**Hand-over note: B-flat trumpet, visit to a wind-instrument dealer**

The dealer supplies professional players who want a B-flat trumpet with three piston valves, black with gold-coloured fittings. They play up to four hours a day, indoors and out, and warm breath leaves water in the tubing. The dealer will take 400 a year.

**What it must do**
- Sound in B-flat at A = 440 Hz, open notes within 20 cents, with a medium-large blowing feel. Tunable at least 30 cents either way.
- The valves lower the note by two, one and three semitones, within 10 cents. The low notes that use several valves run sharp; the left hand must be able to correct them while playing.
- The left hand's finger hold adjusts by at least 10 mm.
- Valves need no more than 4 N and are back up within 40 ms.
- Water can be let out of the main tubing during a short rest, without taking anything apart.
- Slides and valves come out for cleaning without tools.

**Limits**
- Fits a case bay of 550 x 160 x 190 mm with the mouthpiece in.
- No more than 1.3 kg.
- Takes the players' own mouthpieces: standard shank, taper 1:20, 9.7 mm at the tip, 25 mm deep. One mouthpiece is supplied.
- No lasting damage from 80 N on the mouthpiece, 40 N on a button, 40 N across the bell's rim, or 30 N from a steadying finger of either hand.

**Cost:** works cost under 1,100 euros. At 400 a year the dealer won't pay for tooling that serves one piece only if a shared one will do.

**Our shop:** a brass workshop that machines, forms and brazes, and buys in what it can't make. It has no drawbench and no long taper reamers, and its bender can't turn tube to a centre-line radius under 1.5 times the tube's diameter.

**Design reasoning**

**How long the air column must be**

The B-flat series stands on 116.5 Hz. With sound at 346 m/s in warm breath, the acoustic length is 346 / (2 x 116.5) = 1.485 m. The metal is shorter, about 1,350 mm, because cup and bell act as extra length.

The loops are about 181, 91 and 278 mm. Against 1,485 mm they lower the note by 199, 103 and 297 cents. All three together give 550 mm, but six semitones need 1,485 x (√2 - 1) = 615 mm. The missing 65 mm must come from a slide moved in play. A slide adds twice its travel, so it needs 33 mm.

**Folding it into the case**

A single long loop puts the bell on one side of the valves and the leadpipe on the other. A second wrap would shorten the instrument, but it adds bows and joints, and the 550 mm bay doesn't call for it. The single loop comes to 496 mm.

The first slide points back, the third forward, and the second out to the side. The casings stand 24 mm apart, for three neighbouring fingers. The casings are 19.5 mm across and the top caps 23 mm, so the caps clear each other by 1 mm.

**Bends that the bender can't make**

The tubing is 13.5 mm outside with an 11.7 mm bore, so the bender's limit is a 20.25 mm radius. The knuckles beside the casings turn at 22 mm and the tuning bow at 31.7 mm; both are bent from brass tube.

The valve slides' bows are harder. At a bendable radius their legs would stand 40.5 mm apart instead of 18.5 mm. The ports would spread as much, and each piston would grow by some 22 mm. I keep the legs close and have the bows investment-cast in phosphor bronze, with 1 mm walls and an 11.5 mm bore. One casting serves all three slides. The two links between casings also share one, since each joins two level ports at the same pair of angles.

**A valve with its spring on top**

The casings must reach past 110 mm anyway, to carry bell and leadpipe. The spring goes into that length, above the piston. Under the piston it would have 25 mm in place of 28.5 mm, and it would stand in the water.

The piston is a nickel silver shell, 16.99 mm across and 60 mm long, with 0.5 mm of wall. Three curved passages have to cross inside it. Separate bent tubes can't turn so tightly, so one bronze casting holds all three and is brazed in at the ports' rims. The shell is ground afterwards. Play in the honed casing is 0.014 mm at least and, with 0.011 mm of tolerance on each piece, 0.036 mm at most. Only that fit and the oil seal it.

A flat guide sits in two notches of the casing, one 5 mm and one 3 mm wide, so the valve goes in one way round. Slots in the barrel above the piston run over the guide and stop the piston from turning. Felts end the 16 mm stroke at both ends.

The spring has 12 coils of 0.6 mm stainless wire, 9.4 mm in mean diameter: 70,000 x 0.6⁴ / (8 x 9.4³ x 12) = 0.114 N/mm. Squeezed by 14.5 mm it gives 1.65 N, and by 30.5 mm 3.5 N. A valve weighs about 54 g, so without drag it rises in about 26 ms.

**A bell without a long mandrel**

A bell in one piece needs a tapered tube drawn and then bent, and there is no drawbench. I split it. The flare is spun from 0.5 mm brass, with its rim rolled over a 2 mm wire. Stem and bow form one tapering tail, pressed as two halves. The far half's edges are joggled inward and reach 2 mm under the near half, so the outside is flush and the seam has a lap to braze.

**Tapers without long reamers**

The leadpipe is turned, and a taper is honed in from each end: 9.2 to 10.1 mm over 50 mm, and 10.1 to 11.7 mm over the last 60 mm. The supplied mouthpiece is honed as cup and shank, then brazed together. The receiver has the 1:20 taper and leaves 3 mm between shank and leadpipe.

**Slides, ring and water**

Slide legs are 12.65 mm in 12.7 mm sockets. Grease seals them and holds the tuning, first and second slides where they are set. The third slide is oiled and moved by a finger ring. After 34 mm the ring meets a stop on the fixed tube, with 26 mm of leg still engaged. The ring's 4 mm square rod can't turn in its holder, and a thumbscrew clamps it.

Water leaves through a 3 mm drain on the lower curve of the tuning bow and of the third bow. A sprung plunger closes each. A lever with a cork pad would also work, but the cork wears out.

**Holding it together**

Two 4.5 mm nickel silver braces join bell and leadpipe. Posts of 10 and 12 mm tie both to the outer casings. The little finger's hook is 5 x 2.5 mm: 30 N at 10.75 mm over a section modulus of about 4.5 mm³ gives 72 MPa.

**Making and assembly**

Caps, stems, finger buttons and posts are turned from free-cutting brass. All three casings start from one turned blank. Springs are coiled from wire and felts die-cut; no piece is bought ready-made.

1. Braze casings, spacers, links, knuckles and slide stop into a block.
2. Braze liners into pistons, fit the barrels, and grind the pistons. Braze the bell.
3. Braze key guides and knobs to the bows, then drill the drains and ream the guides.
4. Solder the slides in jigs. Mount stays, bell, braces and leadpipe.
5. Hone the casings, after the last heat.
6. Mask the sliding faces and threads; lacquer the body black and plate the fittings gold.
7. Build and insert the valves, then fit caps, buttons, keys, slides, ring and mouthpiece.

**Check against the brief**

- Open notes within 20 cents: to be tested. I estimate +13 to -12 cents with the tuning slide 20 mm out.
- Tuning 30 cents either way: to be tested with the pitch. A millimetre of slide is 2.3 cents, so from that setting there are 47 cents up and 67 down.
- Valve intervals within 10 cents: to be tested; 3 cents off at most by length.
- Low notes: 34 mm of throw against 33 mm needed by length; so thin a margin is to be tested, and setting the ring back adds throw.
- Finger hold: met, with the full throw kept. The rod reaches 12.5 mm forward of the screw's axis, so the ring moves 12.5 - 1.5 = 11 mm toward the player, against 10 mm asked, before its rod starts to leave the 3 mm screw; a rod 4 mm shorter would give only 7 mm. Set there, the slide can run out 34 + 11 = 45 mm, with 15 mm of leg still engaged. Moved forward, the ring loses as much throw as it moves.
- Button force: 3.5 N from the spring at the bottom, with no help from the valve's weight; the drag is to be tested.
- Return within 40 ms: to be tested with oil.
- Water: to be tested. The first and second slides have no drain and must be pulled.
- Cleaning without tools: met. The third slide comes off once the ring's rod is drawn out.
- Case bay: met, 496 x 139 x 172 mm in 550 x 160 x 190 mm, and 146 mm wide with the second slide out.
- Mass: met, 1.17 kg against 1.3 kg.
- Mouthpiece shank: met; the receiver takes 9.7 mm at the tip, 1:20, 25 mm deep.
- Four hours a day: not shown; piston wear and zinc loss in the wet brass leadpipe need a long-run test.
- Loads: to be tested, at 100, 50, 50 and 40 N, which leaves a margin. The bell's front post is the place to watch; I estimate about 84 MPa there at 40 N on the rim. At the 50 N test that is 105 MPa, and brass softened by brazing may yield at 75 to 110, so a thicker wall or longer saddle there must be worked out before release.
- Cost: not costed. The shared castings and casing blank, and the split bell, serve it. A priced parts list must show it under 1,100 euros. The three liners differ and need a die each; whether one port layout could share a die has to be worked out.

Weak spots that stay open:
- The passages in the pistons narrow to about 9 mm across, so the medium-large feel isn't shown; if players find it tight, the liners' curves must open up.
- The third casing has only 0.45 mm of land between two ports; unless a honed sample seals, the lower loop port must turn away.
- A press of 10 N or more may sink the button felt over 0.2 mm and put the ports out of line; a firmer felt must be chosen.
- The guide's notches are cut deep inside the casing and may come out shallow, so a guide is tried in the first casing of each lot.

design.py (build123d, millimetres) builds the pieces and their assembly, and ends with product, the parts list, where each made piece names the folder of its shop programs. Its other words: bodies: what moves as one, the first standing still; joins: how the copies of a body hold; joints: a tree, each at 0 in the pose drawn; after: joints that move first; holds_by: the pair that keeps a setting, or hand, or load; loose: taken away before the rest moves; stops: copies that meet at the end of a range; springs: their two ends; order: each copy with the way it comes from, and how far; show: about six seconds of the product at work; stands: false if it is held, hung or bolted down; comes_out: pulls right out; yearly: how many are made in a year; spec: the ratings, loads, sizes and flows of such a product. Part 1 of 2:

FILE: design.py
"""B-flat trumpet with three top-sprung piston valves.

It is laid out along x, with the second valve on the z axis and the bell toward -x, and then turned by POSE."""
from functools import cache
from math import ceil, cos, degrees, radians, sin, sqrt, tan

from build123d import *


POSE = 90

# Tubing
BORE = 11.7  # medium-large bore
TUBE_D = 13.5
CAST_BORE = TUBE_D - 2  # the thinnest wall that fills
SOCKET_D = 12.7  # for sliding and soldered legs
LEG_D = SOCKET_D - 0.05  # ground from stock tube in place of drawn to size
SOLDER_GAP, LEG_LEAD = 0.05, 15  # the lead-in is in degrees
SEAT_D = TUBE_D + 2 * SOLDER_GAP  # what a tube is soldered into
BAND_D, BAND_L, LIP_L = 14.5, 8, 1  # ferrule bands and lips
LAP, CAST_LAP = BAND_L / 2, BAND_L - 1  # of a tube in a ferrule, and of a leg in a cast bow
SLIDE_FERRULE = (BAND_D, SOCKET_D, BAND_L)  # outside, smaller bore, length
END_GAP, LAST_HOLD = 0.5, 3  # beyond a leg that is pushed home, and of a leg that is about to come out
EDGE, BAR_CORNER = 0.2, 1
POINT = 1 / tan(radians(59))  # a drill point's height per mm of radius

# Valve casings; heights are over the floor
VALVE_X = {1: 24, 2: 0, 3: -24}
CASING_D, BALUSTER_D = 19.5, 21
CASING_Z0, BALUSTER_Z, CASING_Z1 = 2, 85, 124
CASING_BORE, UPPER_BORE = 17, 19  # the piston's bore is honed after all soldering
FINE, RELIEF_W, RELIEF_DEPTH = 0.5, 1.1, 0.35  # pitch and reliefs of the cap and stem threads
BOTTOM_THREAD, TOP_THREAD = 19, BALUSTER_D
GUIDE_Z, NOTCH_H, LEAD_IN = 91, 2, 30  # the guide's seat, and the cone above it that leads the piston in
CONE_Z = GUIDE_Z + NOTCH_H + (UPPER_BORE - CASING_BORE) / 2 / tan(radians(LEAD_IN))
NOTCH_D = {1: 5, -1: 3}  # wide toward +x, narrow toward -x: a valve seats one way round only
NOTCH_X = {side: side * ((UPPER_BORE - d) / 2 - 0.1) for side, d in NOTCH_D.items()}
PORT_SEAT = 8.9  # from the axis to the flat seat that each knuckle is let into
SPACER_D, SPACER_Z = 6, (22, 78)

# Ports: (degrees from +x, height)
LOOP_Z, LOOP_RISE = {1: 35, 2: 39, 3: 40}, 18.5  # the lower leg, and the upper above it
LOOP_ANGLE = {1: 60, 2: 65, 3: 225}  # the first and second, on the far side
INLET = {3: (135, 47), 2: (225, 40), 1: (225, 47.5)}  # the third, on the far side
OUTLET = {3: (315, INLET[2][1]), 2: (315, INLET[1][1]), 1: (315, 38)}
FIRST_Y, TUNING_Y, SLIDE_Y = 18, 12, 13  # of the tubes beside the casings: two on the far side, and those on the near side
KNUCKLE_R, KNUCKLE_START, LINK_R = 22, 6.5, 8

# Pistons and what they carry
STROKE = 16
PISTON_PLAY = 0.014  # the least on diameter: the piston is h6 and its casing H6
PISTON_D, PISTON_Z0, PISTON_Z1 = CASING_BORE - PISTON_PLAY, 26, 86  # ground after brazing
SHELL_BORE, SHELL_FLOOR, REAM_SHORT = 16, 0.6, 0.5
SHELL_VENT_D, SHELL_VENT_R = 4, 4  # one, two or three vents in its floor tell which valve a piston belongs to
LINER_D, LINER_RUN = SHELL_BORE - 2 * SOLDER_GAP, 7  # across the liners and the barrel's foot; run-out of a passage
LINER_TUBE_D, LINER_SKIN = 14, 1  # the skin stays between a passage and the shell
MOUTH_DEPTH, MOUTH_LAND = 2.4, 1.5  # a mouth is square to its port, and is brazed to the shell all round its rim
WINDOW, WINDOW_D = (270, LOOP_Z[3] + STROKE), 8  # opens the third piston's two ports that meet into one window
PAD_D, PAD_R, PEG_HOLE = 4.5, 5, 3  # the pad under the lowest mouth stands on the floor, and its peg keys the liner there
FLOOR_Z = PISTON_Z0 + SHELL_FLOOR
KNEES = {  # a point that the arc of the open, lower and upper passage goes through
    1: ((-0.5, -1.8, 41.5), (3.6, 0.2, 54.4), (-2.4, -2.2, 65.7)),
    2: ((-0.3, -2.2, 42.4), (-2.1, 1.3, 55.5), (1.9, -0.4, 68.7)),
    3: ((-0.8, 0.8, 43.5), (0.8, -3.7, 55.5), (-1.5, 0.6, 69.2)),
}
BARREL_D, BARREL_WAIST, BARREL_BORE, BARREL_LAP = 13.5, 12.7, 11.5, 3.5
SHOULDER_D, SHOULDER_T, UNDERCUT_W = 16.6, 1, 0.5  # the barrel's shoulder seats on the shell's rim and squares it
PIN_D, PIN_L, PIN_Z = 1.5, 2.6, PISTON_Z1 - BARREL_LAP / 2  # toward +x; it sets the barrel's slots to the ports
GUIDE_D, GUIDE_T, GUIDE_HOLE, LUG_PLAY = 11.2, 1, 4, 0.1
LUG_RELIEF_D = 2  # the lugs are milled to run in the barrel's slots; a relief at each root keeps the cutter's corner clear of them
STEM_D, BUTTON_D, BUTTON_T = 5.5, 17, 4
STEM_THREAD, PLUG_L, STEM_DRILLED, STEM_HOLE = 12, 5, 8.5, 6.5
COLLAR_D, COLLAR_T, POCKET_D, POCKET_L = 14.5, 1.5, 10.3, 4.5
STEM_FELT_D, STEM_FELT_T, BUTTON_FELT_D, BUTTON_FELT_T = 14, 1.5, 12, 3
RECESS_D, RECESS_DEPTH = BUTTON_FELT_D + 0.5, 2  # for the felt under the button
VALVE_SPRING = dict(wire=0.6, outer=10, active_coils=12, free_length=43)
BUTTON_THREAD, BUTTON_PITCH, STUD_L = 3.5, 0.6, 6
TOP_CAP_D, TOP_CAP_Z, TOP_CAP_H, BOSS_D, BOSS_H = 23, 118.5, 7.5, 10, 2
MOAT_W, MOAT_DEPTH = 4, 0.8
BOTTOM_CAP_D, BOTTOM_CAP_H = 21.5, 8.5
BOTTOM_FLOOR, VENT_D = 1, 4
BOTTOM_RELIEF_Z = BOTTOM_CAP_H - RELIEF_W
BARREL_Z0, BARREL_Z1 = PISTON_Z1 - BARREL_LAP, CASING_Z1 - STEM_FELT_T - COLLAR_T
BUTTON_Z = TOP_CAP_Z + TOP_CAP_H + BOSS_H + STROKE + BUTTON_FELT_T - RECESS_DEPTH
SLOT_Z, SLOT_L = GUIDE_Z + (GUIDE_T + STROKE) / 2, GUIDE_T + STROKE + 1  # between the centres of its ends
SPRING_Z0, SPRING_Z1 = GUIDE_Z + GUIDE_T, BARREL_Z1 - PLUG_L + POCKET_L

# Valve slides
BOW_R = LOOP_RISE / 2
TUBE_END = {1: 85, 2: 22, 3: -109}  # x; for the second, the distance from its casing's axis
ENGAGED = {1: 30, 2: 10.5, 3: 60}
EXPOSED = {1: 0, 2: 0, 3: 28}  # sleeve between bow and fixed tube
STAY_D, WAIST_D = 7, 4.5
STAYS = ((65.5, FIRST_Y, LOOP_Z[1]), (-73, -SLIDE_Y, LOOP_Z[3]))
KNOB_D, KNOB_T, KNOB_NECK, KNOB_FOOT, KNOB_RISE = 7, 1.5, 2.8, 4.5, 10.5  # pull knobs; the rise is from the tube's axis
KNOB_ANGLE, KNOB_ROLL = 84, 135  # the tuning bow's pair: round the bow from its tip, and from the one to the other round the tube
SLIDE_STAY_X, TUBE_BRACE_X = -127.5, -100

# Third slide ring
RING_D, RING_WALL, RING_W, RING_X, RING_SEAT = 25, 1.5, 4, -60.5, 1
ROD_W, ROD_X0, ROD_X1, ROD_RISE = 4, -129, -55, 9.7
ROD_Z = LOOP_Z[3] + LOOP_RISE + ROD_RISE
HOLDER_L, HOLDER_W, HOLDER_H, HOLDER_X, HOLDER_RISE = 12, 8, 10, -116.5, 0.5
STOP_L = 4.5  # the block on the fixed tube that guides the rod and stops the ring
STOP_X = TUBE_END[3] + EDGE + STOP_L / 2
SCREW_THREAD, SCREW_L, SCREW_HEAD_D, SCREW_HEAD_T = 3, 7.5, 9, 3

# Mouthpiece, receiver and leadpipe
PIPE_Y, PIPE_Z = 19, 110
MOUTHPIECE_L, RIM_D = 87, 27
SHANK_TIP, SHANK_TAPER, SHANK_IN, SHANK_GAP = 9.7, 1 / 20, 25, 3  # standard trumpet shank
CUP_D, CUP_DEPTH, CUP_FOOT, THROAT_D, THROAT_Z = 16.5, 11.5, 4.2, 3.7, 70
BACKBORE_TIP, BACKBORE_KNEE = 8.3, 6.5  # two smooth tapers, which meet at the spigot's end
SHANK_L, SPIGOT_D, SPIGOT_Z = 51, 8.5, 55  # cup and shank are honed apart and brazed, for want of a taper reamer
RECEIVER_X, RECEIVER_L, RECEIVER_D, RECEIVER_COLLAR_D, RECEIVER_COLLAR_L = 81, 61, 12.5, 14.5, 17
LEAD_D0, LEAD_D1, LEAD_TAPER_L = 11, SOCKET_D - 2 * SOLDER_GAP, 120
LEAD_BORE, LEAD_MIDDLE, LEAD_CONES = 9.2, 10.1, (50, 60)  # a taper is honed from each end, in place of one drawn on a mandrel
SLEEVE_X0, SLEEVE_X1, LEAD_LAP = -99, -43, 8
LEAD_SEAT = RECEIVER_L - SHANK_IN - SHANK_GAP
LEAD_L = RECEIVER_X + LEAD_SEAT - SLEEVE_X1 + LEAD_LAP
HOOK_W, HOOK_T, HOOK_R, HOOK_TIP, HOOK_X = 5, 2.5, 11, 5, -64.5
HOOK_FOOT, HOOK_SUNK = 6, 1  # the foot is coped to the tube, which gives the solder a long seat

# Tuning slide, drawn pulled out as it is played
PULLED, TUNING_ENGAGED = 10, 42  # the legs' depth
TUNING_X = -186.5  # the bow's centre
TUNING_RISE = Vector(0, PIPE_Y - TUNING_Y, PIPE_Z - INLET[3][1])
TUNING_R = TUNING_RISE.length / 2
UPPER_LEG_L = SLEEVE_X0 - PULLED - TUNING_X
LOWER_TUBE_X = TUNING_X + BAND_L + PULLED
TUNING_DEPTH = TUNING_ENGAGED + PULLED + END_GAP

# Bell and bell bow
BELL_WALL, BELL_YAW = 0.5, 2
BELL_START = Vector(121, -17.6, 111.5)  # where the bow ends and the straight stem begins
TAIL_D, STEM_START_D = BORE + 2 * BELL_WALL, 14  # the bow widens from the one to the other
BELL_CONE_L, BELL_CONE_ANGLE = 98, 0.9
BELL_STEM, BELL_FLARE = ((8900, 1.1), (1100, 4)), ((130, 10), (69, 24), (50, 32))  # radius and turn of each arc, out to the rim
NECK_L, JOGGLE_L = 5, 2  # the flare's neck, which is brazed into the stem
SEAM_LAP = 4 * BELL_WALL  # the far half of the tail reaches so far under the near half
RIM_WIRE_D, RIM_ROLL, RIM_FLAT = 2, 280, 6  # the wire, and the edge that is rolled over it
TOP_BEND_R, BOW_REACH = 33, 37
TAIL_FERRULE = (14.7, TAIL_D + 2 * SOLDER_GAP, 10)
OUTLET_REACH = 15  # beyond the knuckle's corner

# Braces between leadpipe, bell and casings
BRACE_D, BRACE_R, BRACE_FOOT, BRACE_SWEEP = 4.5, 7.5, 5, 22
BRACE_X = {"rear": 97, "front": -72}
FLANGE_L, FLANGE_W, FLANGE_T = 21, 8, 0.5
POST_VALVE, LEAD_POST_D, BELL_POST_D = {"Rear": 1, "Front": 3}, 10, 12  # posts to the outer casings

# Water keys of the Amado kind: a sprung plunger in a guide that lies across the tube; z is along it, from the drain toward the button
KEY_ANGLE, KEY_TURN = 45, {"tuning": 0, "third": 180}  # degrees down the bow from its tip, and about the drain from the far side to the button
KEY_GUIDE_D, KEY_BUTTON_D, KEY_PROUD = 7, 3, 0.5
KEY_OFFSET = (TUBE_D + KEY_GUIDE_D) / 2 - 0.8  # from the tube's axis: the guide is coped to it
DRAIN_D, KEY_COVER, KEY_NECK_D = 3, 1, 1.8  # the plunger covers the drain, and its neck uncovers it
KEY_BORE, KEY_PLAY, KEY_END_T, KEY_VENT_D = 4.5, 0.03, 0.8, 1.2
KEY_THREAD, KEY_GLAND_L, KEY_GLAND_T, KEY_PILOT = 5, 4.5, 1, 1.2
KEY_POCKET_D, KEY_POCKET_L = 3.1, 4.8
KEY_NOSE_L = 1.8  # the plunger's nose runs free in the end of the bore, where the reamer doesn't reach
KEY_SPRING = dict(wire=0.3, outer=2.9, active_coils=9, free_length=11)
KEY_LIFT = DRAIN_D + KEY_COVER
KEY_LAND = DRAIN_D / 2 + KEY_COVER
KEY_NOSE_Z, KEY_GLAND_Z = -KEY_LAND - KEY_NOSE_L, KEY_LAND + DRAIN_D + KEY_COVER
KEY_FLOOR_Z, KEY_MOUTH_Z = KEY_NOSE_Z - KEY_LIFT, KEY_GLAND_Z + KEY_GLAND_L

UP = (Align.CENTER, Align.CENTER, Align.MIN)
CUT = Mode.SUBTRACT
X, Y, Z = Vector(1, 0, 0), Vector(0, 1, 0), Vector(0, 0, 1)


def polar(radius, angle, z=0):
    return Vector(radius * cos(radians(angle)), radius * sin(radians(angle)), z)


def section(*corners):
    """Half section of a round piece, from corners (radius, z) or (radius, z, fillet)."""
    with BuildSketch(Plane.XZ) as half:
        with BuildLine():
            FilletPolyline(*[c[:2] for c in corners], radius=[c[2] if len(c) > 2 else 0 for c in corners], close=True)
        make_face()
    return half.sketch


def drilled(d, depth, start, way):
    """The room that a twist drill leaves."""
    with BuildPart() as room:
        revolve(section((0, 0), (d / 2, 0), (d / 2, depth), (0, depth + POINT * d / 2)), Axis.Z)
    return Plane(start, z_dir=way) * room.part


def bar(d, through, way):
    """A neighbouring tube, to cope a piece to."""
    return Plane(through, z_dir=way) * Solid.make_cylinder(d / 2, 80, Plane.XY.offset(-40))


def swept(path, d, bore=0):
    with BuildPart() as tube:
        with BuildSketch(Plane(path @ 0, z_dir=path % 0)):
            Circle(d / 2)
            if bore:
                Circle(bore / 2, mode=CUT)
        sweep(path=path)
    return tube.part


def route(*points, radius):
    with BuildLine() as line:
        FilletPolyline(*points, radius=radius)
    return line.wire()


def make_ring_piece(d, bore, length):
    """Felts, grooves, and the room that a spring takes."""
    with BuildPart() as piece:
        Cylinder(d / 2, length, align=UP)
        Hole(bore / 2)
    return piece.part


def make_spring(spring, length):
    return make_ring_piece(spring["outer"], spring["outer"] - 2 * spring["wire"], length)


# Valves
def ports(valve):
    return INLET[valve], OUTLET[valve], *((LOOP_ANGLE[valve], LOOP_Z[valve] + rise) for rise in (0, LOOP_RISE))


def mouths(valve):
    """The piston's ports in pairs. Up: inlet to outlet. Down: the lower of them to the lower loop port, and the higher to the upper."""
    low, high = sorted(ports(valve)[:2], key=lambda port: port[1])
    pairs = ((low, high), (low, ports(valve)[2]), (high, ports(valve)[3]))
    return [[(angle, z + lift) for angle, z in pair] for pair, lift in zip(pairs, (0, STROKE, STROKE))]


def openings(valve):
    """For each passage, the holes in the shell: (mouth, diameter)."""
    holes = [[(mouth, BORE) for mouth in pair] for pair in mouths(valve)]
    if valve == 3:
        holes[1].insert(0, (WINDOW, WINDOW_D))
    return holes


def pad_angle(valve):
    return mouths(valve)[0][0][0]


def vents(valve):
    return [polar(SHELL_VENT_R, pad_angle(valve) + 360 * (k + 0.5) / valve, PISTON_Z0) for k in range(valve)]


def passages(valve):
    paths = []
    for pair, knee in zip(mouths(valve), KNEES[valve]):
        start, end = (polar(SHELL_BORE / 2, *mouth) for mouth in pair)
        with BuildLine() as line:
            arc = ThreePointArc(start, knee, end)
            Line(start - (arc % 0) * LINER_RUN, start)
            Line(end, end + (arc % 1) * LINER_RUN)
        paths.append(line.wire())
    return paths


def facing(port, radius=0):
    return Plane(polar(radius, *port), z_dir=polar(1, port[0]))


@cache
def make_casing_blank():
    low, top, body = BOTTOM_THREAD / 2, TOP_THREAD / 2, CASING_D / 2
    with BuildPart() as casing:
        revolve(section(
            (CASING_BORE / 2, CASING_Z0), (low - 0.3, CASING_Z0), (low, CASING_Z0 + 0.3), (low, BOTTOM_CAP_H), (body, BOTTOM_CAP_H),
            (body, BALUSTER_Z - 0.8), (top, BALUSTER_Z), (top, CASING_Z1 - 0.3), (top - 0.3, CASING_Z1), (UPPER_BORE / 2, CASING_Z1),
            (UPPER_BORE / 2, CONE_Z), (CASING_BORE / 2, GUIDE_Z + NOTCH_H)), Axis.Z)
        for d, z in ((BOTTOM_THREAD, BOTTOM_RELIEF_Z), (TOP_THREAD, TOP_CAP_Z)):
            add(Pos(0, 0, z) * make_ring_piece(d + 1, d - 2 * RELIEF_DEPTH, RELIEF_W), mode=CUT)
    return casing.part


def make_casing(valve):
    with BuildPart() as casing:
        add(make_casing_blank())
        for side, d in NOTCH_D.items():
            with Locations((NOTCH_X[side], 0, GUIDE_Z)):
                Cylinder(d / 2, CONE_Z - GUIDE_Z, align=UP, mode=CUT)
        for d, radius in ((BORE, 0), (SEAT_D, PORT_SEAT)):
            with Locations(*[facing(port, radius) for port in ports(valve)]):
                Cylinder(d / 2, CASING_D, align=UP, mode=CUT)
    return casing.part


def make_piston_blank(d=PISTON_D):
    r, inside, floor = d / 2, SHELL_BORE / 2, FLOOR_Z
    with BuildPart() as piston:
        revolve(section((0, PISTON_Z0), (r - 0.5, PISTON_Z0), (r, PISTON_Z0 + 0.5), (r, PISTON_Z1 - EDGE), (r - EDGE, PISTON_Z1), (inside, PISTON_Z1),
                        (inside, floor + REAM_SHORT), (inside - 0.25, floor + REAM_SHORT), (inside - 0.25, floor), (0, floor)), Axis.Z)
    return piston.part


def make_pin(d=PIN_D, length=PIN_L):
    with BuildPart() as pin:
        with BuildSketch(Plane.YZ.offset(BARREL_BORE / 2)):
            with Locations((0, PIN_Z)):
                Circle(d / 2)
        extrude(amount=length)
    return pin.part


def pin_hole():
    return Pos(-1, 0, 0) * make_pin(PIN_D + SOLDER_GAP, 2 * PIN_L)


def make_piston(valve):
    """A thin shell with six ports; the air above it breathes past the liners and through its floor."""
    with BuildPart() as piston:
        add(make_piston_blank())
        for mouth, d in sum(openings(valve), []):
            with Locations(facing(mouth)):
                Cylinder(d / 2, CASING_D, align=UP, mode=CUT)
        with Locations(*vents(valve)):
            Cylinder(SHELL_VENT_D / 2, SHELL_FLOOR, align=UP, mode=CUT)
        with Locations(polar(PAD_R, pad_angle(valve), PISTON_Z0)):
            Cylinder(PEG_HOLE / 2, SHELL_FLOOR, align=UP, mode=CUT)
        add(pin_hole(), mode=CUT)
    return piston.part


def mouth_cup(mouth, d, depth):
    """Square to a port, from outside the piston to depth under the shell."""
    return drilled(d, LINER_RUN + depth, polar(SHELL_BORE / 2 + LINER_RUN, *mouth), -polar(1, mouth[0]))


def make_windway(path, holes):
    """The room in one passage: it keeps inside the liner's skin, and comes out only at its ports."""
    with BuildPart() as room:
        add(swept(path, CAST_BORE))
        Cylinder(LINER_D / 2 - LINER_SKIN, PISTON_Z1, align=UP, mode=Mode.INTERSECT)
        for mouth, d in holes:
            add(mouth_cup(mouth, d - BORE + CAST_BORE, MOUTH_DEPTH))
    return room.part


def make_liner_blank(valve, d=LINER_D):
    with BuildPart() as liner:
        for path in passages(valve):
            add(swept(path, LINER_TUBE_D))
        for mouth, port in sum(openings(valve), []):
            add(mouth_cup(mouth, port + 2 * MOUTH_LAND, MOUTH_DEPTH + MOUTH_LAND))
        with Locations(polar(PAD_R, pad_angle(valve), FLOOR_Z)):
            Cylinder(PAD_D / 2, mouths(valve)[0][0][1] - FLOOR_Z, align=UP)
        Cylinder(d / 2, PISTON_Z1, align=UP, mode=Mode.INTERSECT)
    return liner.part


def make_liner(valve):
    """A piston's three curved liners, cast as one, as the bender can't turn so tightly"""
    with BuildPart() as liner:
        add(make_liner_blank(valve))
        with Locations(polar(PAD_R, pad_angle(valve), PISTON_Z0)):
            Cylinder(PEG_HOLE / 2 - SOLDER_GAP, SHELL_FLOOR, align=UP)
        for path, holes in zip(passages(valve), openings(valve)):
            add(make_windway(path, holes), mode=CUT)
    return liner.part


def make_barrel_blank():
    r, waist, foot, inside, thread = BARREL_D / 2, BARREL_WAIST / 2, LINER_D / 2, BARREL_BORE / 2, BARREL_Z1 - PLUG_L - 1
    shoulder, top = SHOULDER_D / 2, PISTON_Z1 + SHOULDER_T
    with BuildPart() as barrel:
        revolve(section((inside, BARREL_Z0), (foot, BARREL_Z0), (foot, PISTON_Z1), (shoulder, PISTON_Z1), (shoulder, top), (waist, top), (waist, thread - 2), (r, thread - 0.5),
                        (r, BARREL_Z1), (STEM_THREAD / 2, BARREL_Z1), (STEM_THREAD / 2, thread), (inside, thread)), Axis.Z)
        add(Pos(0, 0, PISTON_Z1 - UNDERCUT_W) * make_ring_piece(SHOULDER_D, LINER_D - 2 * EDGE, UNDERCUT_W), mode=CUT)
    return barrel.part


def make_barrel():
    with BuildPart() as barrel:
        add(make_barrel_blank())
        for side, width in NOTCH_D.items():
            with BuildSketch(Plane.YZ):
                with Locations((0, SLOT_Z)):
                    SlotCenterToCenter(SLOT_L, width, rotation=90)
            extrude(amount=side * BARREL_D, mode=CUT)
        add(pin_hole(), mode=CUT)
    return barrel.part


def make_guide():
    with BuildPart() as guide:
        with BuildSketch():
            Circle(GUIDE_D / 2)
            for side, x in NOTCH_X.items():
                lug = NOTCH_D[side] - LUG_PLAY
                with Locations((x / 2, 0)):
                    SlotCenterToCenter(abs(x), lug)
                with Locations((side * sqrt(GUIDE_D**2 - lug**2) / 2, 0)), GridLocations(0, lug + LUG_RELIEF_D, 1, 2):
                    Circle(LUG_RELIEF_D / 2, mode=CUT)
            Circle(GUIDE_HOLE / 2, mode=CUT)
        extrude(amount=GUIDE_T)
    return guide.part

def make_stem():
    plug, top = STEM_THREAD / 2, BUTTON_Z - BARREL_Z1
    with BuildPart() as stem:
        revolve(section((POCKET_D / 2, -PLUG_L), (plug - 0.3, -PLUG_L), (plug, 0.3 - PLUG_L), (plug, -RELIEF_W), (plug - RELIEF_DEPTH, -RELIEF_W),
                        (plug - RELIEF_DEPTH, 0), (COLLAR_D / 2, 0), (COLLAR_D / 2, COLLAR_T), (STEM_D / 2, COLLAR_T), (STEM_D / 2, top),
                        (0, top), (0, POCKET_L - PLUG_L), (POCKET_D / 2, POCKET_L - PLUG_L)), Axis.Z)
        add(drilled(BUTTON_THREAD - BUTTON_PITCH, STEM_DRILLED, (0, 0, top), (0, 0, -1)), mode=CUT)
        with Locations((0, 0, top)):
            Hole(BUTTON_THREAD / 2, STUD_L + 1)
    return stem.part


def make_button_blank():
    r, stud = BUTTON_D / 2, BUTTON_THREAD / 2
    with BuildPart() as button:
        revolve(section((0, -STUD_L), (stud - 0.4, -STUD_L), (stud, 0.4 - STUD_L), (stud, -RELIEF_W), (stud - RELIEF_DEPTH, -RELIEF_W), (stud - RELIEF_DEPTH, 0),
                        (r - 1.5, 0), (r, 1.2), (r, BUTTON_T - 1), (r - 1, BUTTON_T - 0.8), (r - 1.5, BUTTON_T), (0, BUTTON_T)), Axis.Z)
    return button.part


def make_button():
    with BuildPart() as button:
        add(make_button_blank())
        add(make_ring_piece(RECESS_D, STEM_D, RECESS_DEPTH), mode=CUT)
    return button.part


@cache
def make_top_cap_blank():
    r, thread, ceiling = TOP_CAP_D / 2, TOP_THREAD / 2, CASING_Z1 - TOP_CAP_Z
    with BuildPart() as cap:
        revolve(section((thread, 0), (r - EDGE, 0), (r, EDGE), (r, ceiling - 0.5), (r - 0.5, ceiling), (r - 0.5, TOP_CAP_H, 1), (BOSS_D / 2, TOP_CAP_H),
                        (BOSS_D / 2, TOP_CAP_H + BOSS_H, 0.4), (STEM_HOLE / 2, TOP_CAP_H + BOSS_H), (STEM_HOLE / 2, ceiling), (thread, ceiling)), Axis.Z)
    return cap.part


def make_top_cap():
    with BuildPart() as cap:
        add(make_top_cap_blank())
        add(Pos(0, 0, TOP_CAP_H - MOAT_DEPTH) * make_ring_piece(BOSS_D + 2 * MOAT_W, BOSS_D, MOAT_DEPTH), mode=CUT)
    return cap.part


def make_bottom_cap():
    r, thread = BOTTOM_CAP_D / 2, BOTTOM_THREAD / 2
    with BuildPart() as cap:
        revolve(section((VENT_D / 2, 0), (r - 0.2, 0, 2), (r - 0.2, 4), (r, 4.4), (r, BOTTOM_CAP_H - EDGE), (r - EDGE, BOTTOM_CAP_H),
                        (thread, BOTTOM_CAP_H), (thread, BOTTOM_FLOOR), (VENT_D / 2, BOTTOM_FLOOR)), Axis.Z)
    return cap.part


# Knuckles, fixed tubes and slides
def knuckle_path(y, end, turn=45, yaw=0):
    """Out of the port, then along the casings' row at y beside it, as far as end from the casing's axis."""
    corner = Vector(y / sin(radians(turn)), 0)
    return route((KNUCKLE_START, 0), corner, corner + polar(end - y / tan(radians(turn)), turn + yaw), radius=KNUCKLE_R)


def port_cope():
    """A casing with its port's flat seat toward +x, to cope a knuckle to."""
    return split(bar(CASING_D, (0, 0, 0), Z), Plane.YZ.offset(PORT_SEAT), Keep.BOTTOM, mode=Mode.PRIVATE)


def make_knuckle_tube(path, depth=0):
    """Knuckle and outer slide tube in one, as stock tubes don't telescope"""
    with BuildPart() as tube:
        add(swept(path, TUBE_D, BORE))
        add(port_cope(), mode=CUT)
        if depth:
            add(drilled(SOCKET_D, depth, path @ 1, -(path % 1)), mode=CUT)
    return tube.part


KNUCKLE_TUBES = {  # centre line and depth of the reamed end
    1: (knuckle_path(FIRST_Y, TUBE_END[1] - VALVE_X[1], LOOP_ANGLE[1]), ENGAGED[1] + END_GAP),
    2: (Wire([Line((KNUCKLE_START, 0), (TUBE_END[2], 0)).edge()]), ENGAGED[2] + END_GAP),
    3: (knuckle_path(SLIDE_Y, VALVE_X[3] - TUBE_END[3]), ENGAGED[3] + END_GAP),
    "lower": (knuckle_path(TUNING_Y, VALVE_X[3] - LOWER_TUBE_X), TUNING_DEPTH),
    "outlet": (knuckle_path(SLIDE_Y, SLIDE_Y + OUTLET_REACH, yaw=BELL_YAW), 0),
}
HALF_PITCH = (VALVE_X[1] - VALVE_X[2]) / 2
LINK_PATH = route((-HALF_PITCH, 0), (0, -HALF_PITCH), (HALF_PITCH, 0), radius=LINK_R)


def make_link(bore=CAST_BORE):
    """The knuckle between two casings; cast, as the bender can't turn so tightly"""
    with BuildPart() as link:
        add(swept(LINK_PATH, TUBE_D, bore))
        add([Pos(x, 0, 0) * Rot(0, 0, port[0]) * port_cope() for x, port in ((-HALF_PITCH, OUTLET[3]), (HALF_PITCH, INLET[2]))], mode=CUT)
    return link.part


def bow_path(radius, end):
    with BuildLine() as line:
        Line((end, -radius), (0, -radius))
        ThreePointArc((0, -radius), (-radius, 0), (0, radius))
        Line((0, radius), (end, radius))
    return line.wire()


def key_place(radius, name):
    """A water key's frame on its bow: x toward the tube's axis, z toward the button."""
    return Plane(-polar(radius + KEY_OFFSET, KEY_ANGLE), polar(1, KEY_ANGLE), -Z).location * Rot(KEY_TURN[name], 0, 0)


def drain(radius, name):
    return key_place(radius, name) * drilled(DRAIN_D, KEY_OFFSET, (0, 0, 0), X)


def make_tuning_bow():
    with BuildPart() as bow:
        add(swept(bow_path(TUNING_R, LAP), TUBE_D, BORE))
        add(drain(TUNING_R, "tuning"), mode=CUT)
    return bow.part


def make_bow_blank():
    """The valve slides' bows are cast with their ferrules, as the bender can't turn so tightly"""
    with BuildPart() as bow:
        add(swept(bow_path(BOW_R, BAND_L), TUBE_D))
        with BuildSketch(Plane.YZ):
            with Locations((-BOW_R, 0), (BOW_R, 0)):
                Circle(BAND_D / 2)
        extrude(amount=BAND_L)
    return bow.part


def make_bow(key=None):
    with BuildPart() as bow:
        add(make_bow_blank())
        add(swept(bow_path(BOW_R, BAND_L), CAST_BORE), mode=CUT)
        add([drilled(SOCKET_D, CAST_LAP, (BAND_L, y, 0), -X) for y in (-BOW_R, BOW_R)], mode=CUT)
        if key:
            add(drain(BOW_R, key), mode=CUT)
    return bow.part


def lipped(length, banded=True):
    """Outside of a slide's sleeve: a ferrule band at z = 0, or none, and a lip at the far end."""
    r, band = TUBE_D / 2, BAND_D / 2
    start = ((band - EDGE, 0), (band, EDGE), (band, BAND_L - 0.8), (r, BAND_L)) if banded else ((r, 0),)
    return *start, (r, length - LIP_L), (band, length - LIP_L + 0.5), (band, length - EDGE), (band - EDGE, length)


def make_sleeve(length, banded=True):
    with BuildPart() as sleeve:
        revolve(section((SOCKET_D / 2, 0), *lipped(length, banded), (SOCKET_D / 2, length)), Axis.Z)
    return sleeve.part


def make_upper_leg():
    """The tuning slide's upper leg, which runs outside the leadpipe's tube."""
    with BuildPart() as leg:
        revolve(section((BORE / 2, LAP), (SEAT_D / 2, LAP), (SEAT_D / 2, 0), *lipped(UPPER_LEG_L), (BORE / 2, UPPER_LEG_L)), Axis.Z)
        add(drilled(SOCKET_D, TUNING_DEPTH, (0, 0, UPPER_LEG_L), (0, 0, -1)), mode=CUT)
    return leg.part


def make_ferrule(d, bore, length):
    """Two tubes meet in its middle; the wider comes from z = 0."""
    with BuildPart() as ferrule:
        add(make_ring_piece(d, bore, length))
        chamfer(ferrule.edges().filter_by(GeomType.CIRCLE).group_by(SortBy.RADIUS)[-1], EDGE)
        Cylinder(SEAT_D / 2, length / 2, align=UP, mode=CUT)
    return ferrule.part


LEG_L = {
    **{v: CAST_LAP + EXPOSED[v] + ENGAGED[v] for v in VALVE_X},
    "lower": LAP + PULLED + TUNING_ENGAGED,
    "inner": SLEEVE_X1 - LEAD_LAP - SLEEVE_X0 + PULLED + TUNING_ENGAGED,
}


def make_leg(name, d=LEG_D):
    """Its free end has a lead-in."""
    length, tip = LEG_L[name], LEG_D / 2 - EDGE
    with BuildPart() as leg:
        revolve(section((BORE / 2, 0), (d / 2, 0), (d / 2, length - (d / 2 - tip) / tan(radians(LEG_LEAD))), (tip, length), (BORE / 2, length)), Axis.Z)
    return leg.part


def make_knob_blank():
    r, neck, foot, z0 = KNOB_D / 2, KNOB_NECK / 2, KNOB_FOOT / 2, TUBE_D / 2 - 0.5
    with BuildPart() as knob:
        revolve(section((0, z0), (foot, z0), (foot, z0 + 0.9), (neck, z0 + 1.9), (neck, KNOB_RISE - KNOB_T), (r, KNOB_RISE - KNOB_T, 0.4),
                        (r, KNOB_RISE - 0.6, 0.5), (r - 0.8, KNOB_RISE), (0, KNOB_RISE)), Axis.Z)
    return knob.part


def make_knob():
    with BuildPart() as knob:
        add(make_knob_blank())
        add(bar(TUBE_D, (0, 0, 0), X), mode=CUT)
    return knob.part


def knob_place(radius, angle):
    return Plane(-polar(radius, angle), polar(1, angle + 90), -polar(1, angle)).location


# Mouthpiece, receiver, leadpipe and hook
def shank_r(z):
    return (SHANK_TIP + SHANK_TAPER * z) / 2


def make_mouthpiece(shank=False):
    """The cup, or the shank that is brazed into it."""
    rim, cup, end = RIM_D / 2, CUP_D / 2, MOUTHPIECE_L
    with BuildPart() as mouthpiece:
        revolve(section((BACKBORE_TIP / 2, 0), (shank_r(0), 0), (shank_r(39), 39), (6.8, 41.5, 1.5), (5.4, 44.5, 3), (5.6, 53, 3), (7, 56, 1.5), (7.3, 59, 3), (9.4, 65, 6),
                        (9.8, 69, 1), (11, 71, 1.2), (10, 74, 3), (10.6, 78, 4), (rim, 82, 1.5), (rim, end, 3), (cup, end, 1.5), (cup - 0.6, end - 8, 5),
                        (CUP_FOOT / 2, end - CUP_DEPTH), (THROAT_D / 2, end - CUP_DEPTH), (THROAT_D / 2, THROAT_Z), (BACKBORE_KNEE / 2, SPIGOT_Z)), Axis.Z)
        add(drilled(CUP_FOOT, CUP_DEPTH + 0.5, (0, 0, end), (0, 0, -1)), mode=CUT)
        spigot = SPIGOT_D / 2 + (0 if shank else SOLDER_GAP)
        revolve(section((0, 0), (rim, 0), (rim, SHANK_L), (spigot, SHANK_L), (spigot, SPIGOT_Z), (0, SPIGOT_Z)), Axis.Z, mode=Mode.INTERSECT if shank else CUT)
    return mouthpiece.part


def make_receiver():
    r, collar, step, seat = RECEIVER_D / 2, RECEIVER_COLLAR_D / 2, RECEIVER_L - RECEIVER_COLLAR_L, LEAD_D0 / 2 + SOLDER_GAP
    with BuildPart() as receiver:
        revolve(section((seat, 0), (r - 0.4, 0), (r, 0.8), (r, step - 2), (collar, step, 1), (collar, RECEIVER_L, 0.8), (shank_r(SHANK_IN), RECEIVER_L),
                        (shank_r(-SHANK_GAP), LEAD_SEAT), (seat, LEAD_SEAT)), Axis.Z)
    return receiver.part


def lead_d(x):
    return LEAD_D0 + (LEAD_D1 - LEAD_D0) * min((RECEIVER_X - x) / LEAD_TAPER_L, 1)


LEAD_TAPERS = (((LEAD_BORE / 2, 0), (LEAD_MIDDLE / 2, LEAD_CONES[0])), ((LEAD_MIDDLE / 2, LEAD_L - LEAD_CONES[1]), (BORE / 2, LEAD_L)))


def make_leadpipe():
    with BuildPart() as pipe:
        revolve(section(*LEAD_TAPERS[0], *LEAD_TAPERS[1], (LEAD_D1 / 2, LEAD_L), (LEAD_D1 / 2, LEAD_SEAT + LEAD_TAPER_L), (LEAD_D0 / 2, LEAD_SEAT), (LEAD_D0 / 2, 0)), Axis.Z)
    return pipe.part


def hook_path():
    """In the plane y = 0 of the pipe's axis."""
    with BuildLine(Plane.XZ) as line:
        foot = PolarLine((-HOOK_FOOT, (TUBE_D + HOOK_T) / 2 - HOOK_SUNK), HOOK_FOOT, 0)
        curl = JernArc(foot @ 1, foot % 1, HOOK_R, 180)
        PolarLine(curl @ 1, HOOK_TIP, 180)
    return line.wire()


def make_hook():
    path = hook_path()
    with BuildPart() as hook:
        with BuildSketch(Plane(path @ 0, (0, 1, 0), path % 0)):
            RectangleRounded(HOOK_W, HOOK_T, BAR_CORNER)
        sweep(path=path)
        add(bar(TUBE_D, (0, 0, 0), (1, 0, 0)), mode=CUT)
    return hook.part


# Bell: its axis is z, from the small end to the mouth
def stem_line(inset=0):
    """The outside of the stem's wall, or a line that lies inset from it."""
    with BuildLine() as line:
        last = PolarLine((STEM_START_D / 2 - inset, 0), BELL_CONE_L, 90 - BELL_CONE_ANGLE)
        for radius, turn in BELL_STEM:
            last = JernArc(last @ 1, last % 1, radius + inset, -turn)
    return line.wire()


def flare_line(inset=0):
    """The same for the flare, from its neck up to the rim wire."""
    stem, neck = stem_line(inset), stem_line(inset + BELL_WALL + SOLDER_GAP) @ 1
    way = stem % 1
    with BuildLine() as line:
        last = Polyline(neck - way * NECK_L, neck, stem @ 1 + way * JOGGLE_L)
        for radius, turn in BELL_FLARE:
            last = JernArc(last @ 1, way, radius + inset, -turn)
            way = last % 1
    return line.wire()


def bell_r(z):
    return stem_line().intersect(Axis((0, z, 0), (1, 0, 0)))[0].X


def make_bell(rolled=True):
    """The flare of a two-piece bell, spun from a disc; the rim is rolled over its wire."""
    with BuildPart() as bell:
        with BuildSketch(Plane.XZ):
            with BuildLine():
                starts, ends = [], []
                for inset in (0, BELL_WALL):
                    wall = flare_line(inset)
                    add(wall)
                    rim = JernArc(wall @ 1, wall % 1, RIM_WIRE_D / 2 + inset, -RIM_ROLL) if rolled else PolarLine(wall @ 1, RIM_FLAT, direction=wall % 1)
                    starts.append(wall @ 0)
                    ends.append(rim @ 1)
                Line(*starts)
                Line(*ends)
            make_face()
        revolve(axis=Axis.Z)
    return bell.part


RIM_CENTRE = flare_line() @ 1 + (flare_line() % 1).rotate(Axis.Z, -90) * RIM_WIRE_D / 2
RIM_PATH = Wire.make_circle(RIM_CENTRE.X)
BELL_WAY = polar(1, BELL_YAW)
BELL_PLACE = Plane(BELL_START, (0, 0, 1), -BELL_WAY).location
TAIL_END = Vector(VALVE_X[1] + SLIDE_Y, -SLIDE_Y, OUTLET[1][1]) + BELL_WAY * OUTLET_REACH
TAIL_L = (BELL_START - TAIL_END).dot(BELL_WAY)
BOW_DROP = TAIL_END + BELL_WAY * TAIL_L - BELL_START


def bell_bow_path():
    with BuildLine() as line:
        top = JernArc(Line((0, 0), (BOW_REACH - TOP_BEND_R, 0)) @ 1, (1, 0), TOP_BEND_R, 90)
        low = JernArc(top @ 1, top % 1, BOW_DROP.length - TOP_BEND_R, 90)
        Line(low @ 1, (EDGE - TAIL_L, BOW_DROP.length))
    return line.wire()


def make_rim_wire():
    with BuildPart() as wire:
        Torus(RIM_CENTRE.X, RIM_WIRE_D / 2)
    return wire.part


def bow_r(t):
    return (STEM_START_D + (TAIL_D - STEM_START_D) * t) / 2


def make_bell_tail(outer=0, inner=BELL_WALL):
    """Stem and bow in one taper, between two depths under its outside."""
    path, run = bell_bow_path(), 0
    with BuildPart() as tail:
        with BuildSketch(Plane((0, 0, 0), Y, Z)):
            with BuildLine():
                outside, inside = stem_line(outer), stem_line(inner)
                add([outside, inside])
                Line(outside @ 0, inside @ 0)
                Line(outside @ 1, inside @ 1)
            make_face()
        revolve(axis=Axis.X, revolution_arc=180)
        for edge in path.order_edges():
            for end in (0, 1):
                r = bow_r((run + end * edge.length) / path.length)
                with BuildSketch(Plane(edge @ end, Z.cross(edge % end), edge % end)):
                    Circle(r - outer)
                    Circle(r - inner, mode=CUT)
                    split(bisect_by=Plane.XZ, keep=Keep.BOTTOM)
            sweep(path=edge, multisection=True)
            run += edge.length
    return tail.part


def along_seams(z0, z1):
    """The room between two heights, as far as the flare's neck, which laps the rest of the seams."""
    neck = flare_line() @ 0
    return Pos(2 * SOLDER_GAP - neck.Y, 0, z0) * Box(2 * neck.Y, neck.Y, z1 - z0, align=(Align.MIN, Align.CENTER, Align.MIN), mode=Mode.PRIVATE)


def make_lapped_tail():
    """The far half. Its edges are joggled inward, so the near half drops over them and lies flush. The joggle's bends are drawn square"""
    lip = BELL_WALL + SOLDER_GAP
    with BuildPart() as tail:
        add(make_bell_tail())
        add(make_bell_tail(BELL_WALL / 2, lip + BELL_WALL) & along_seams(-BELL_WALL, BELL_WALL))
        add(mirror(make_bell_tail(lip, lip + BELL_WALL), Plane.XY, mode=Mode.PRIVATE) & along_seams(-SEAM_LAP, BELL_WALL))
    return tail.part


def bell_side(x):
    """The bell's radius near x, and a frame there: x along its wall, z toward the leadpipe, the origin one radius under the wall."""
    z = (BELL_START.X - x) / cos(radians(BELL_YAW))
    r = bell_r(z)
    way = polar(1, BELL_YAW - degrees((bell_r(z + 5) - bell_r(z - 5)) / 10))
    out = way.rotate(Axis.Z, 90)
    return r, Plane(BELL_START - BELL_WAY * z + (BELL_WAY.rotate(Axis.Z, 90) - out) * r, way, out)


# Braces
def pipe_side(x):
    return Plane((x, PIPE_Y, PIPE_Z), (1, 0, 0), (0, -1, 0))


FLANGES = {  # radius of the tube and frame
    "receiver": (RECEIVER_D / 2, pipe_side(BRACE_X["rear"])),
    "sleeve": (TUBE_D / 2, pipe_side(BRACE_X["front"])),
    "rear": bell_side(BRACE_X["rear"] - BRACE_SWEEP),
    "front": bell_side(BRACE_X["front"] - BRACE_SWEEP),
}


def flange_outline(width):
    with BuildSketch() as diamond:
        Polygon((FLANGE_L / 2, -1), (FLANGE_L / 2, 1), (0, width / 2), (-FLANGE_L / 2, 1), (-FLANGE_L / 2, -1), (0, -width / 2))
        fillet(diamond.vertices(), 1)
    return diamond.sketch


def make_flange(name):
    r = FLANGES[name][0]
    with BuildPart() as flange:
        Cylinder(r, 2 * FLANGE_L, rotation=(0, 90, 0))
        extrude(flange_outline(FLANGE_W), 2 * r, dir=(0, 0, 1), mode=Mode.INTERSECT)
        thicken(flange.faces().sort_by(Axis.Z)[-1], FLANGE_T, mode=Mode.REPLACE)
    return flange.part


def brace_path(pipe, bell):
    """In the frame of the flange on the leadpipe."""
    (r0, near), (r1, far) = FLANGES[pipe], FLANGES[bell]
    ends = [near.to_local_coords(far.origin + far.z_dir * (r1 + FLANGE_T + foot)) for foot in (BRACE_FOOT, 0)]
    return route((0, 0, r0 + FLANGE_T), (0, 0, r0 + FLANGE_T + BRACE_FOOT), *ends, radius=BRACE_R)


def make_brace(pipe, bell):
    return swept(brace_path(pipe, bell), BRACE_D)


def lead_cope(x):
    return round(lead_d(x) + 2 * SOLDER_GAP, 1), (0, 0, PIPE_Y), (0, 1, 0)


def bell_cope(x):
    """Cut with the next drill over the bell's diameter there."""
    r, wall = bell_side(x)
    d = ceil(4 * r) / 2
    return d, (0, 0, d / 2 - r - wall.origin.Y), (0, wall.x_dir.X, -wall.x_dir.Y)


TUBE_SPAN = Vector(0, SLIDE_Y + TUNING_Y, INLET[3][1] - LOOP_Z[3])
BALUSTER = (BALUSTER_D, (0, 0, 0), (1, 0, 0))

POSTS = {  # diameter, waist, and the two tubes that it joins along z: (diameter, point, direction)
    "spacer": (SPACER_D, None, (CASING_D, (0, 0, 0), (1, 0, 0)), (CASING_D, (0, 0, 2 * HALF_PITCH), (1, 0, 0))),
    **{f"lead {v}": (LEAD_POST_D, None, BALUSTER, lead_cope(VALVE_X[v])) for v in POST_VALVE.values()},
    **{f"bell {v}": (BELL_POST_D, None, BALUSTER, bell_cope(VALVE_X[v])) for v in POST_VALVE.values()},
    "stay": (STAY_D, WAIST_D, (TUBE_D, (0, 0, 0), (1, 0, 0)), (TUBE_D, (0, 0, 2 * BOW_R), (1, 0, 0))),
    "tube": (STAY_D, WAIST_D, (TUBE_D, (0, 0, 0), (1, 0, 0)), (TUBE_D, (0, 0, TUBE_SPAN.length), (1, 0, 0))),
}


def make_post_blank(name):
    d, waist, (d0, _, _), (d1, far, _) = POSTS[name]
    z0, z1 = sqrt(d0**2 - d**2) / 2 - EDGE, far[2] - sqrt(d1**2 - d**2) / 2 + EDGE
    neck = [(d / 2, z0 + 1.4), (waist / 2, z0 + 3, 1), (waist / 2, z1 - 3, 1), (d / 2, z1 - 1.4)] if waist else []
    with BuildPart() as post:
        revolve(section((0, z0), (d / 2, z0), *neck, (d / 2, z1), (0, z1)), Axis.Z)
    return post.part


def make_post(name):
    with BuildPart() as post:
        add(make_post_blank(name))
        add([bar(*tube) for tube in POSTS[name][2:]], mode=CUT)
    return post.part


# Third slide ring; the holder and the rod lie along x about the rod's axis
RING_RISE = ROD_W / 2 + RING_D / 2 - RING_SEAT
HOLDER_HOLE, STOP_HOLE = ROD_W + 0.1, ROD_W + 0.4
THIRD_THROW = RING_X - sqrt((RING_D / 2)**2 - (RING_RISE - HOLDER_RISE - HOLDER_H / 2)**2) - STOP_X - STOP_L / 2  # until the ring meets the stop


def make_rod_block(length, hole):
    with BuildPart() as block:
        with BuildSketch(Plane.YZ):
            with Locations((0, HOLDER_RISE)):
                RectangleRounded(HOLDER_W, HOLDER_H, BAR_CORNER)
            Rectangle(hole, hole, mode=CUT)
        extrude(amount=length / 2, both=True)
        add(bar(TUBE_D, (0, 0, -ROD_RISE), (1, 0, 0)), mode=CUT)
    return block.part


def make_holder():
    with BuildPart() as holder:
        add(make_rod_block(HOLDER_L, HOLDER_HOLE))
        Cylinder(SCREW_THREAD / 2, HOLDER_H, align=UP, mode=CUT)
    return holder.part


def make_rod():
    with BuildPart() as rod:
        with BuildSketch(Plane.YZ.offset(ROD_X0 - RING_X)):
            Rectangle(ROD_W, ROD_W)
        extrude(amount=ROD_X1 - ROD_X0)
        add(bar(RING_D, (0, 0, RING_RISE), (0, 1, 0)), mode=CUT)
    return rod.part


def make_ring():
    r, inside = RING_D / 2, RING_D / 2 - RING_WALL
    with BuildPart() as ring:
        revolve(section((inside, 0, 0.5), (r, 0, 0.5), (r, RING_W, 0.5), (inside, RING_W, 0.5)), Axis.Z)
    return ring.part


def make_thumbscrew():
    r, head, top = SCREW_THREAD / 2, SCREW_HEAD_D / 2, SCREW_L + SCREW_HEAD_T
    with BuildPart() as screw:
        revolve(section((0, 0), (r - 0.4, 0), (r, 0.4), (r, SCREW_L - 2), (r + 0.7, SCREW_L - 1.6), (r + 0.7, SCREW_L), (head, SCREW_L, 0.5), (head, top, 1), (0, top)), Axis.Z)
    return screw.part


# Water keys, each piece in the key's frame
def make_key_guide_blank():
    r, bore, floor, thread = KEY_GUIDE_D / 2, KEY_BORE / 2, KEY_FLOOR_Z, KEY_GLAND_Z + FINE
    with BuildPart() as guide:
        revolve(section((KEY_VENT_D / 2, floor - KEY_END_T), (r, floor - KEY_END_T, 0.6), (r, KEY_MOUTH_Z), (KEY_THREAD / 2, KEY_MOUTH_Z), (KEY_THREAD / 2, thread), (bore, thread),
                        (bore, floor + KEY_NOSE_L), (bore - 0.1, floor + KEY_NOSE_L), (bore - 0.1, floor), (KEY_VENT_D / 2, floor)), Axis.Z)
    return guide.part


def make_key_guide():
    with BuildPart() as guide:
        add(make_key_guide_blank())
        add(bar(DRAIN_D, (0, 0, 0), X), mode=CUT)
        add(bar(TUBE_D, (KEY_OFFSET, 0, 0), Y), mode=CUT)
    return guide.part


def make_key_button():
    """The plunger: nose, land, neck, land and button."""
    r, neck, stem, pocket = (KEY_BORE - KEY_PLAY) / 2, KEY_NECK_D / 2, KEY_BUTTON_D / 2, KEY_POCKET_D / 2
    top, seat = KEY_MOUTH_Z + KEY_GLAND_T + KEY_LIFT + KEY_PROUD, KEY_NOSE_Z + KEY_POCKET_L
    with BuildPart() as button:
        revolve(section((pocket, KEY_NOSE_Z), (r - EDGE, KEY_NOSE_Z), (r - EDGE, -KEY_LAND), (r, -KEY_LAND), (r, KEY_LAND), (neck, KEY_LAND), (neck, KEY_LAND + DRAIN_D),
                        (r, KEY_LAND + DRAIN_D), (r, KEY_GLAND_Z), (stem, KEY_GLAND_Z), (stem, top, 0.5), (0, top), (0, seat), (pocket, seat)), Axis.Z)
    return button.part


def make_key_gland():
    r, hole, thread, z0, z1 = KEY_GUIDE_D / 2, KEY_BUTTON_D / 2 + 0.1, KEY_THREAD / 2, KEY_GLAND_Z, KEY_MOUTH_Z
    with BuildPart() as gland:
        revolve(section((hole, z0), (thread - 0.4, z0), (thread - 0.4, z0 + KEY_PILOT), (thread, z0 + KEY_PILOT + 0.3), (thread, z1 - RELIEF_W), (thread - RELIEF_DEPTH, z1 - RELIEF_W),
                        (thread - RELIEF_DEPTH, z1), (r, z1), (r, z1 + KEY_GLAND_T), (hole, z1 + KEY_GLAND_T)), Axis.Z)
    return gland.part


# Places
def along(point, way):
    return Plane(point, z_dir=way).location


def at_port(valve, port, clockwise=False):
    return Pos(VALVE_X[valve], 0, port[1]) * Rot(0, 0, port[0]) * Rot(180 * clockwise, 0, 0)


def at_valves(z=0):
    return [Pos(x, 0, z) for x in VALVE_X.values()]


OUTWARD = {1: Vector(1, 0, 0), 2: polar(1, LOOP_ANGLE[2]), 3: Vector(-1, 0, 0)}
BOW_CENTRE = {
    1: Vector(TUBE_END[1] + BAND_L, FIRST_Y, LOOP_Z[1] + BOW_R),
    2: polar(TUBE_END[2] + BAND_L, LOOP_ANGLE[2], LOOP_Z[2] + BOW_R),
    3: Vector(TUBE_END[3] - EXPOSED[3] - BAND_L, -SLIDE_Y, LOOP_Z[3] + BOW_R),
}
BOW = {v: Plane(BOW_CENTRE[v], -way, -way.cross(Vector(0, 0, 1))).location for v, way in OUTWARD.items()}
TUNING_BOW = Plane(Vector(TUNING_X, TUNING_Y, INLET[3][1]) + TUNING_RISE / 2, (1, 0, 0), Vector(1, 0, 0).cross(TUNING_RISE)).location
KEYS = (TUNING_BOW * key_place(TUNING_R, "tuning"), BOW[3] * key_place(BOW_R, "third"))
KNOBS = (*(TUNING_BOW * knob_place(TUNING_R, KNOB_ANGLE) * Rot(-roll, 0, 0) for roll in (0, KNOB_ROLL)),
         BOW[2] * knob_place(BOW_R, 0))  # the second slide's
TAIL_PLACE = Plane(BELL_START, BELL_WAY, BELL_WAY.cross(BOW_DROP)).location


def on_legs(valve, start):
    return [BOW[valve] * along((start, y, 0), (1, 0, 0)) for y in (-BOW_R, BOW_R)]


if __name__ == "__main__":
    tube = {name: make_knuckle_tube(*sizes) for name, sizes in KNUCKLE_TUBES.items()}
    leg = {name: make_leg(name) for name in LEG_L}
    post = {name: make_post(name) for name in POSTS}

    def copies(piece, places):
        return [place * piece for place in places]

    assembly = Compound(children=[
        Pos(VALVE_X[1], 0, 0) * make_casing(1),  # First casing-1
        Pos(VALVE_X[2], 0, 0) * make_casing(2),  # Second casing-1
        Pos(VALVE_X[3], 0, 0) * make_casing(3),  # Third casing-1
        *copies(post["spacer"], [Plane((VALVE_X[v], 0, z), -Z, X).location for v in (3, 2) for z in SPACER_Z]),  # Casing spacer
        *copies(make_link(), [Pos(VALVE_X[v] + HALF_PITCH, 0, OUTLET[v][1]) for v in (3, 2)]),  # Link knuckle
        *copies(tube[1], [at_port(1, port, True) for port in ports(1)[2:]]),  # First slide tube
        *copies(tube[2], [at_port(2, port) for port in ports(2)[2:]]),  # Second slide tube
        *copies(tube[3], [at_port(3, port, True) for port in ports(3)[2:]]),  # Third slide tube
        at_port(3, INLET[3]) * tube["lower"],  # Lower tuning tube-1
        at_port(1, OUTLET[1]) * tube["outlet"],  # Outlet knuckle-1
        *copies(post["stay"], [Pos(spot) for spot in STAYS]),  # Tube stay
        Pos(SLIDE_STAY_X, -SLIDE_Y, LOOP_Z[3]) * post["stay"],  # Slide stay-1
        Plane((TUBE_BRACE_X, -SLIDE_Y, LOOP_Z[3]), X, TUBE_SPAN) * post["tube"],  # Tube brace-1
        Plane((VALVE_X[1], 0, PIPE_Z), -Z, Y) * post["lead 1"],  # Rear leadpipe post-1
        Plane((VALVE_X[3], 0, PIPE_Z), -Z, Y) * post["lead 3"],  # Front leadpipe post-1
        Plane((VALVE_X[1], 0, BELL_START.Z), -Z, -Y) * post["bell 1"],  # Rear bell post-1
        Plane((VALVE_X[3], 0, BELL_START.Z), -Z, -Y) * post["bell 3"],  # Front bell post-1
        along((RECEIVER_X + LEAD_SEAT, PIPE_Y, PIPE_Z), -X) * make_leadpipe(),  # Leadpipe-1
        along((RECEIVER_X, PIPE_Y, PIPE_Z), X) * make_receiver(),  # Receiver-1
        along((RECEIVER_X + RECEIVER_L - SHANK_IN, PIPE_Y, PIPE_Z), X) * make_mouthpiece(),  # Mouthpiece-1
        along((RECEIVER_X + RECEIVER_L - SHANK_IN, PIPE_Y, PIPE_Z), X) * make_mouthpiece(shank=True),  # Mouthpiece shank-1
        along((SLEEVE_X1, PIPE_Y, PIPE_Z), -X) * make_sleeve(SLEEVE_X1 - SLEEVE_X0),  # Leadpipe sleeve-1
        along((SLEEVE_X1 - LEAD_LAP, PIPE_Y, PIPE_Z), -X) * leg["inner"],  # Upper tuning tube-1
        Pos(HOOK_X, PIPE_Y, PIPE_Z) * make_hook(),  # Finger hook-1
        BELL_PLACE * make_bell(),  # Bell-1
        BELL_PLACE * Pos(0, 0, RIM_CENTRE.Y) * make_rim_wire(),  # Rim wire-1
        TAIL_PLACE * make_lapped_tail(),  # Far bell tail-1
        TAIL_PLACE * mirror(make_bell_tail(), Plane.XY),  # Near bell tail-1
        along(TAIL_END - BELL_WAY * TAIL_FERRULE[2] / 2, BELL_WAY) * make_ferrule(*TAIL_FERRULE),  # Tail ferrule-1
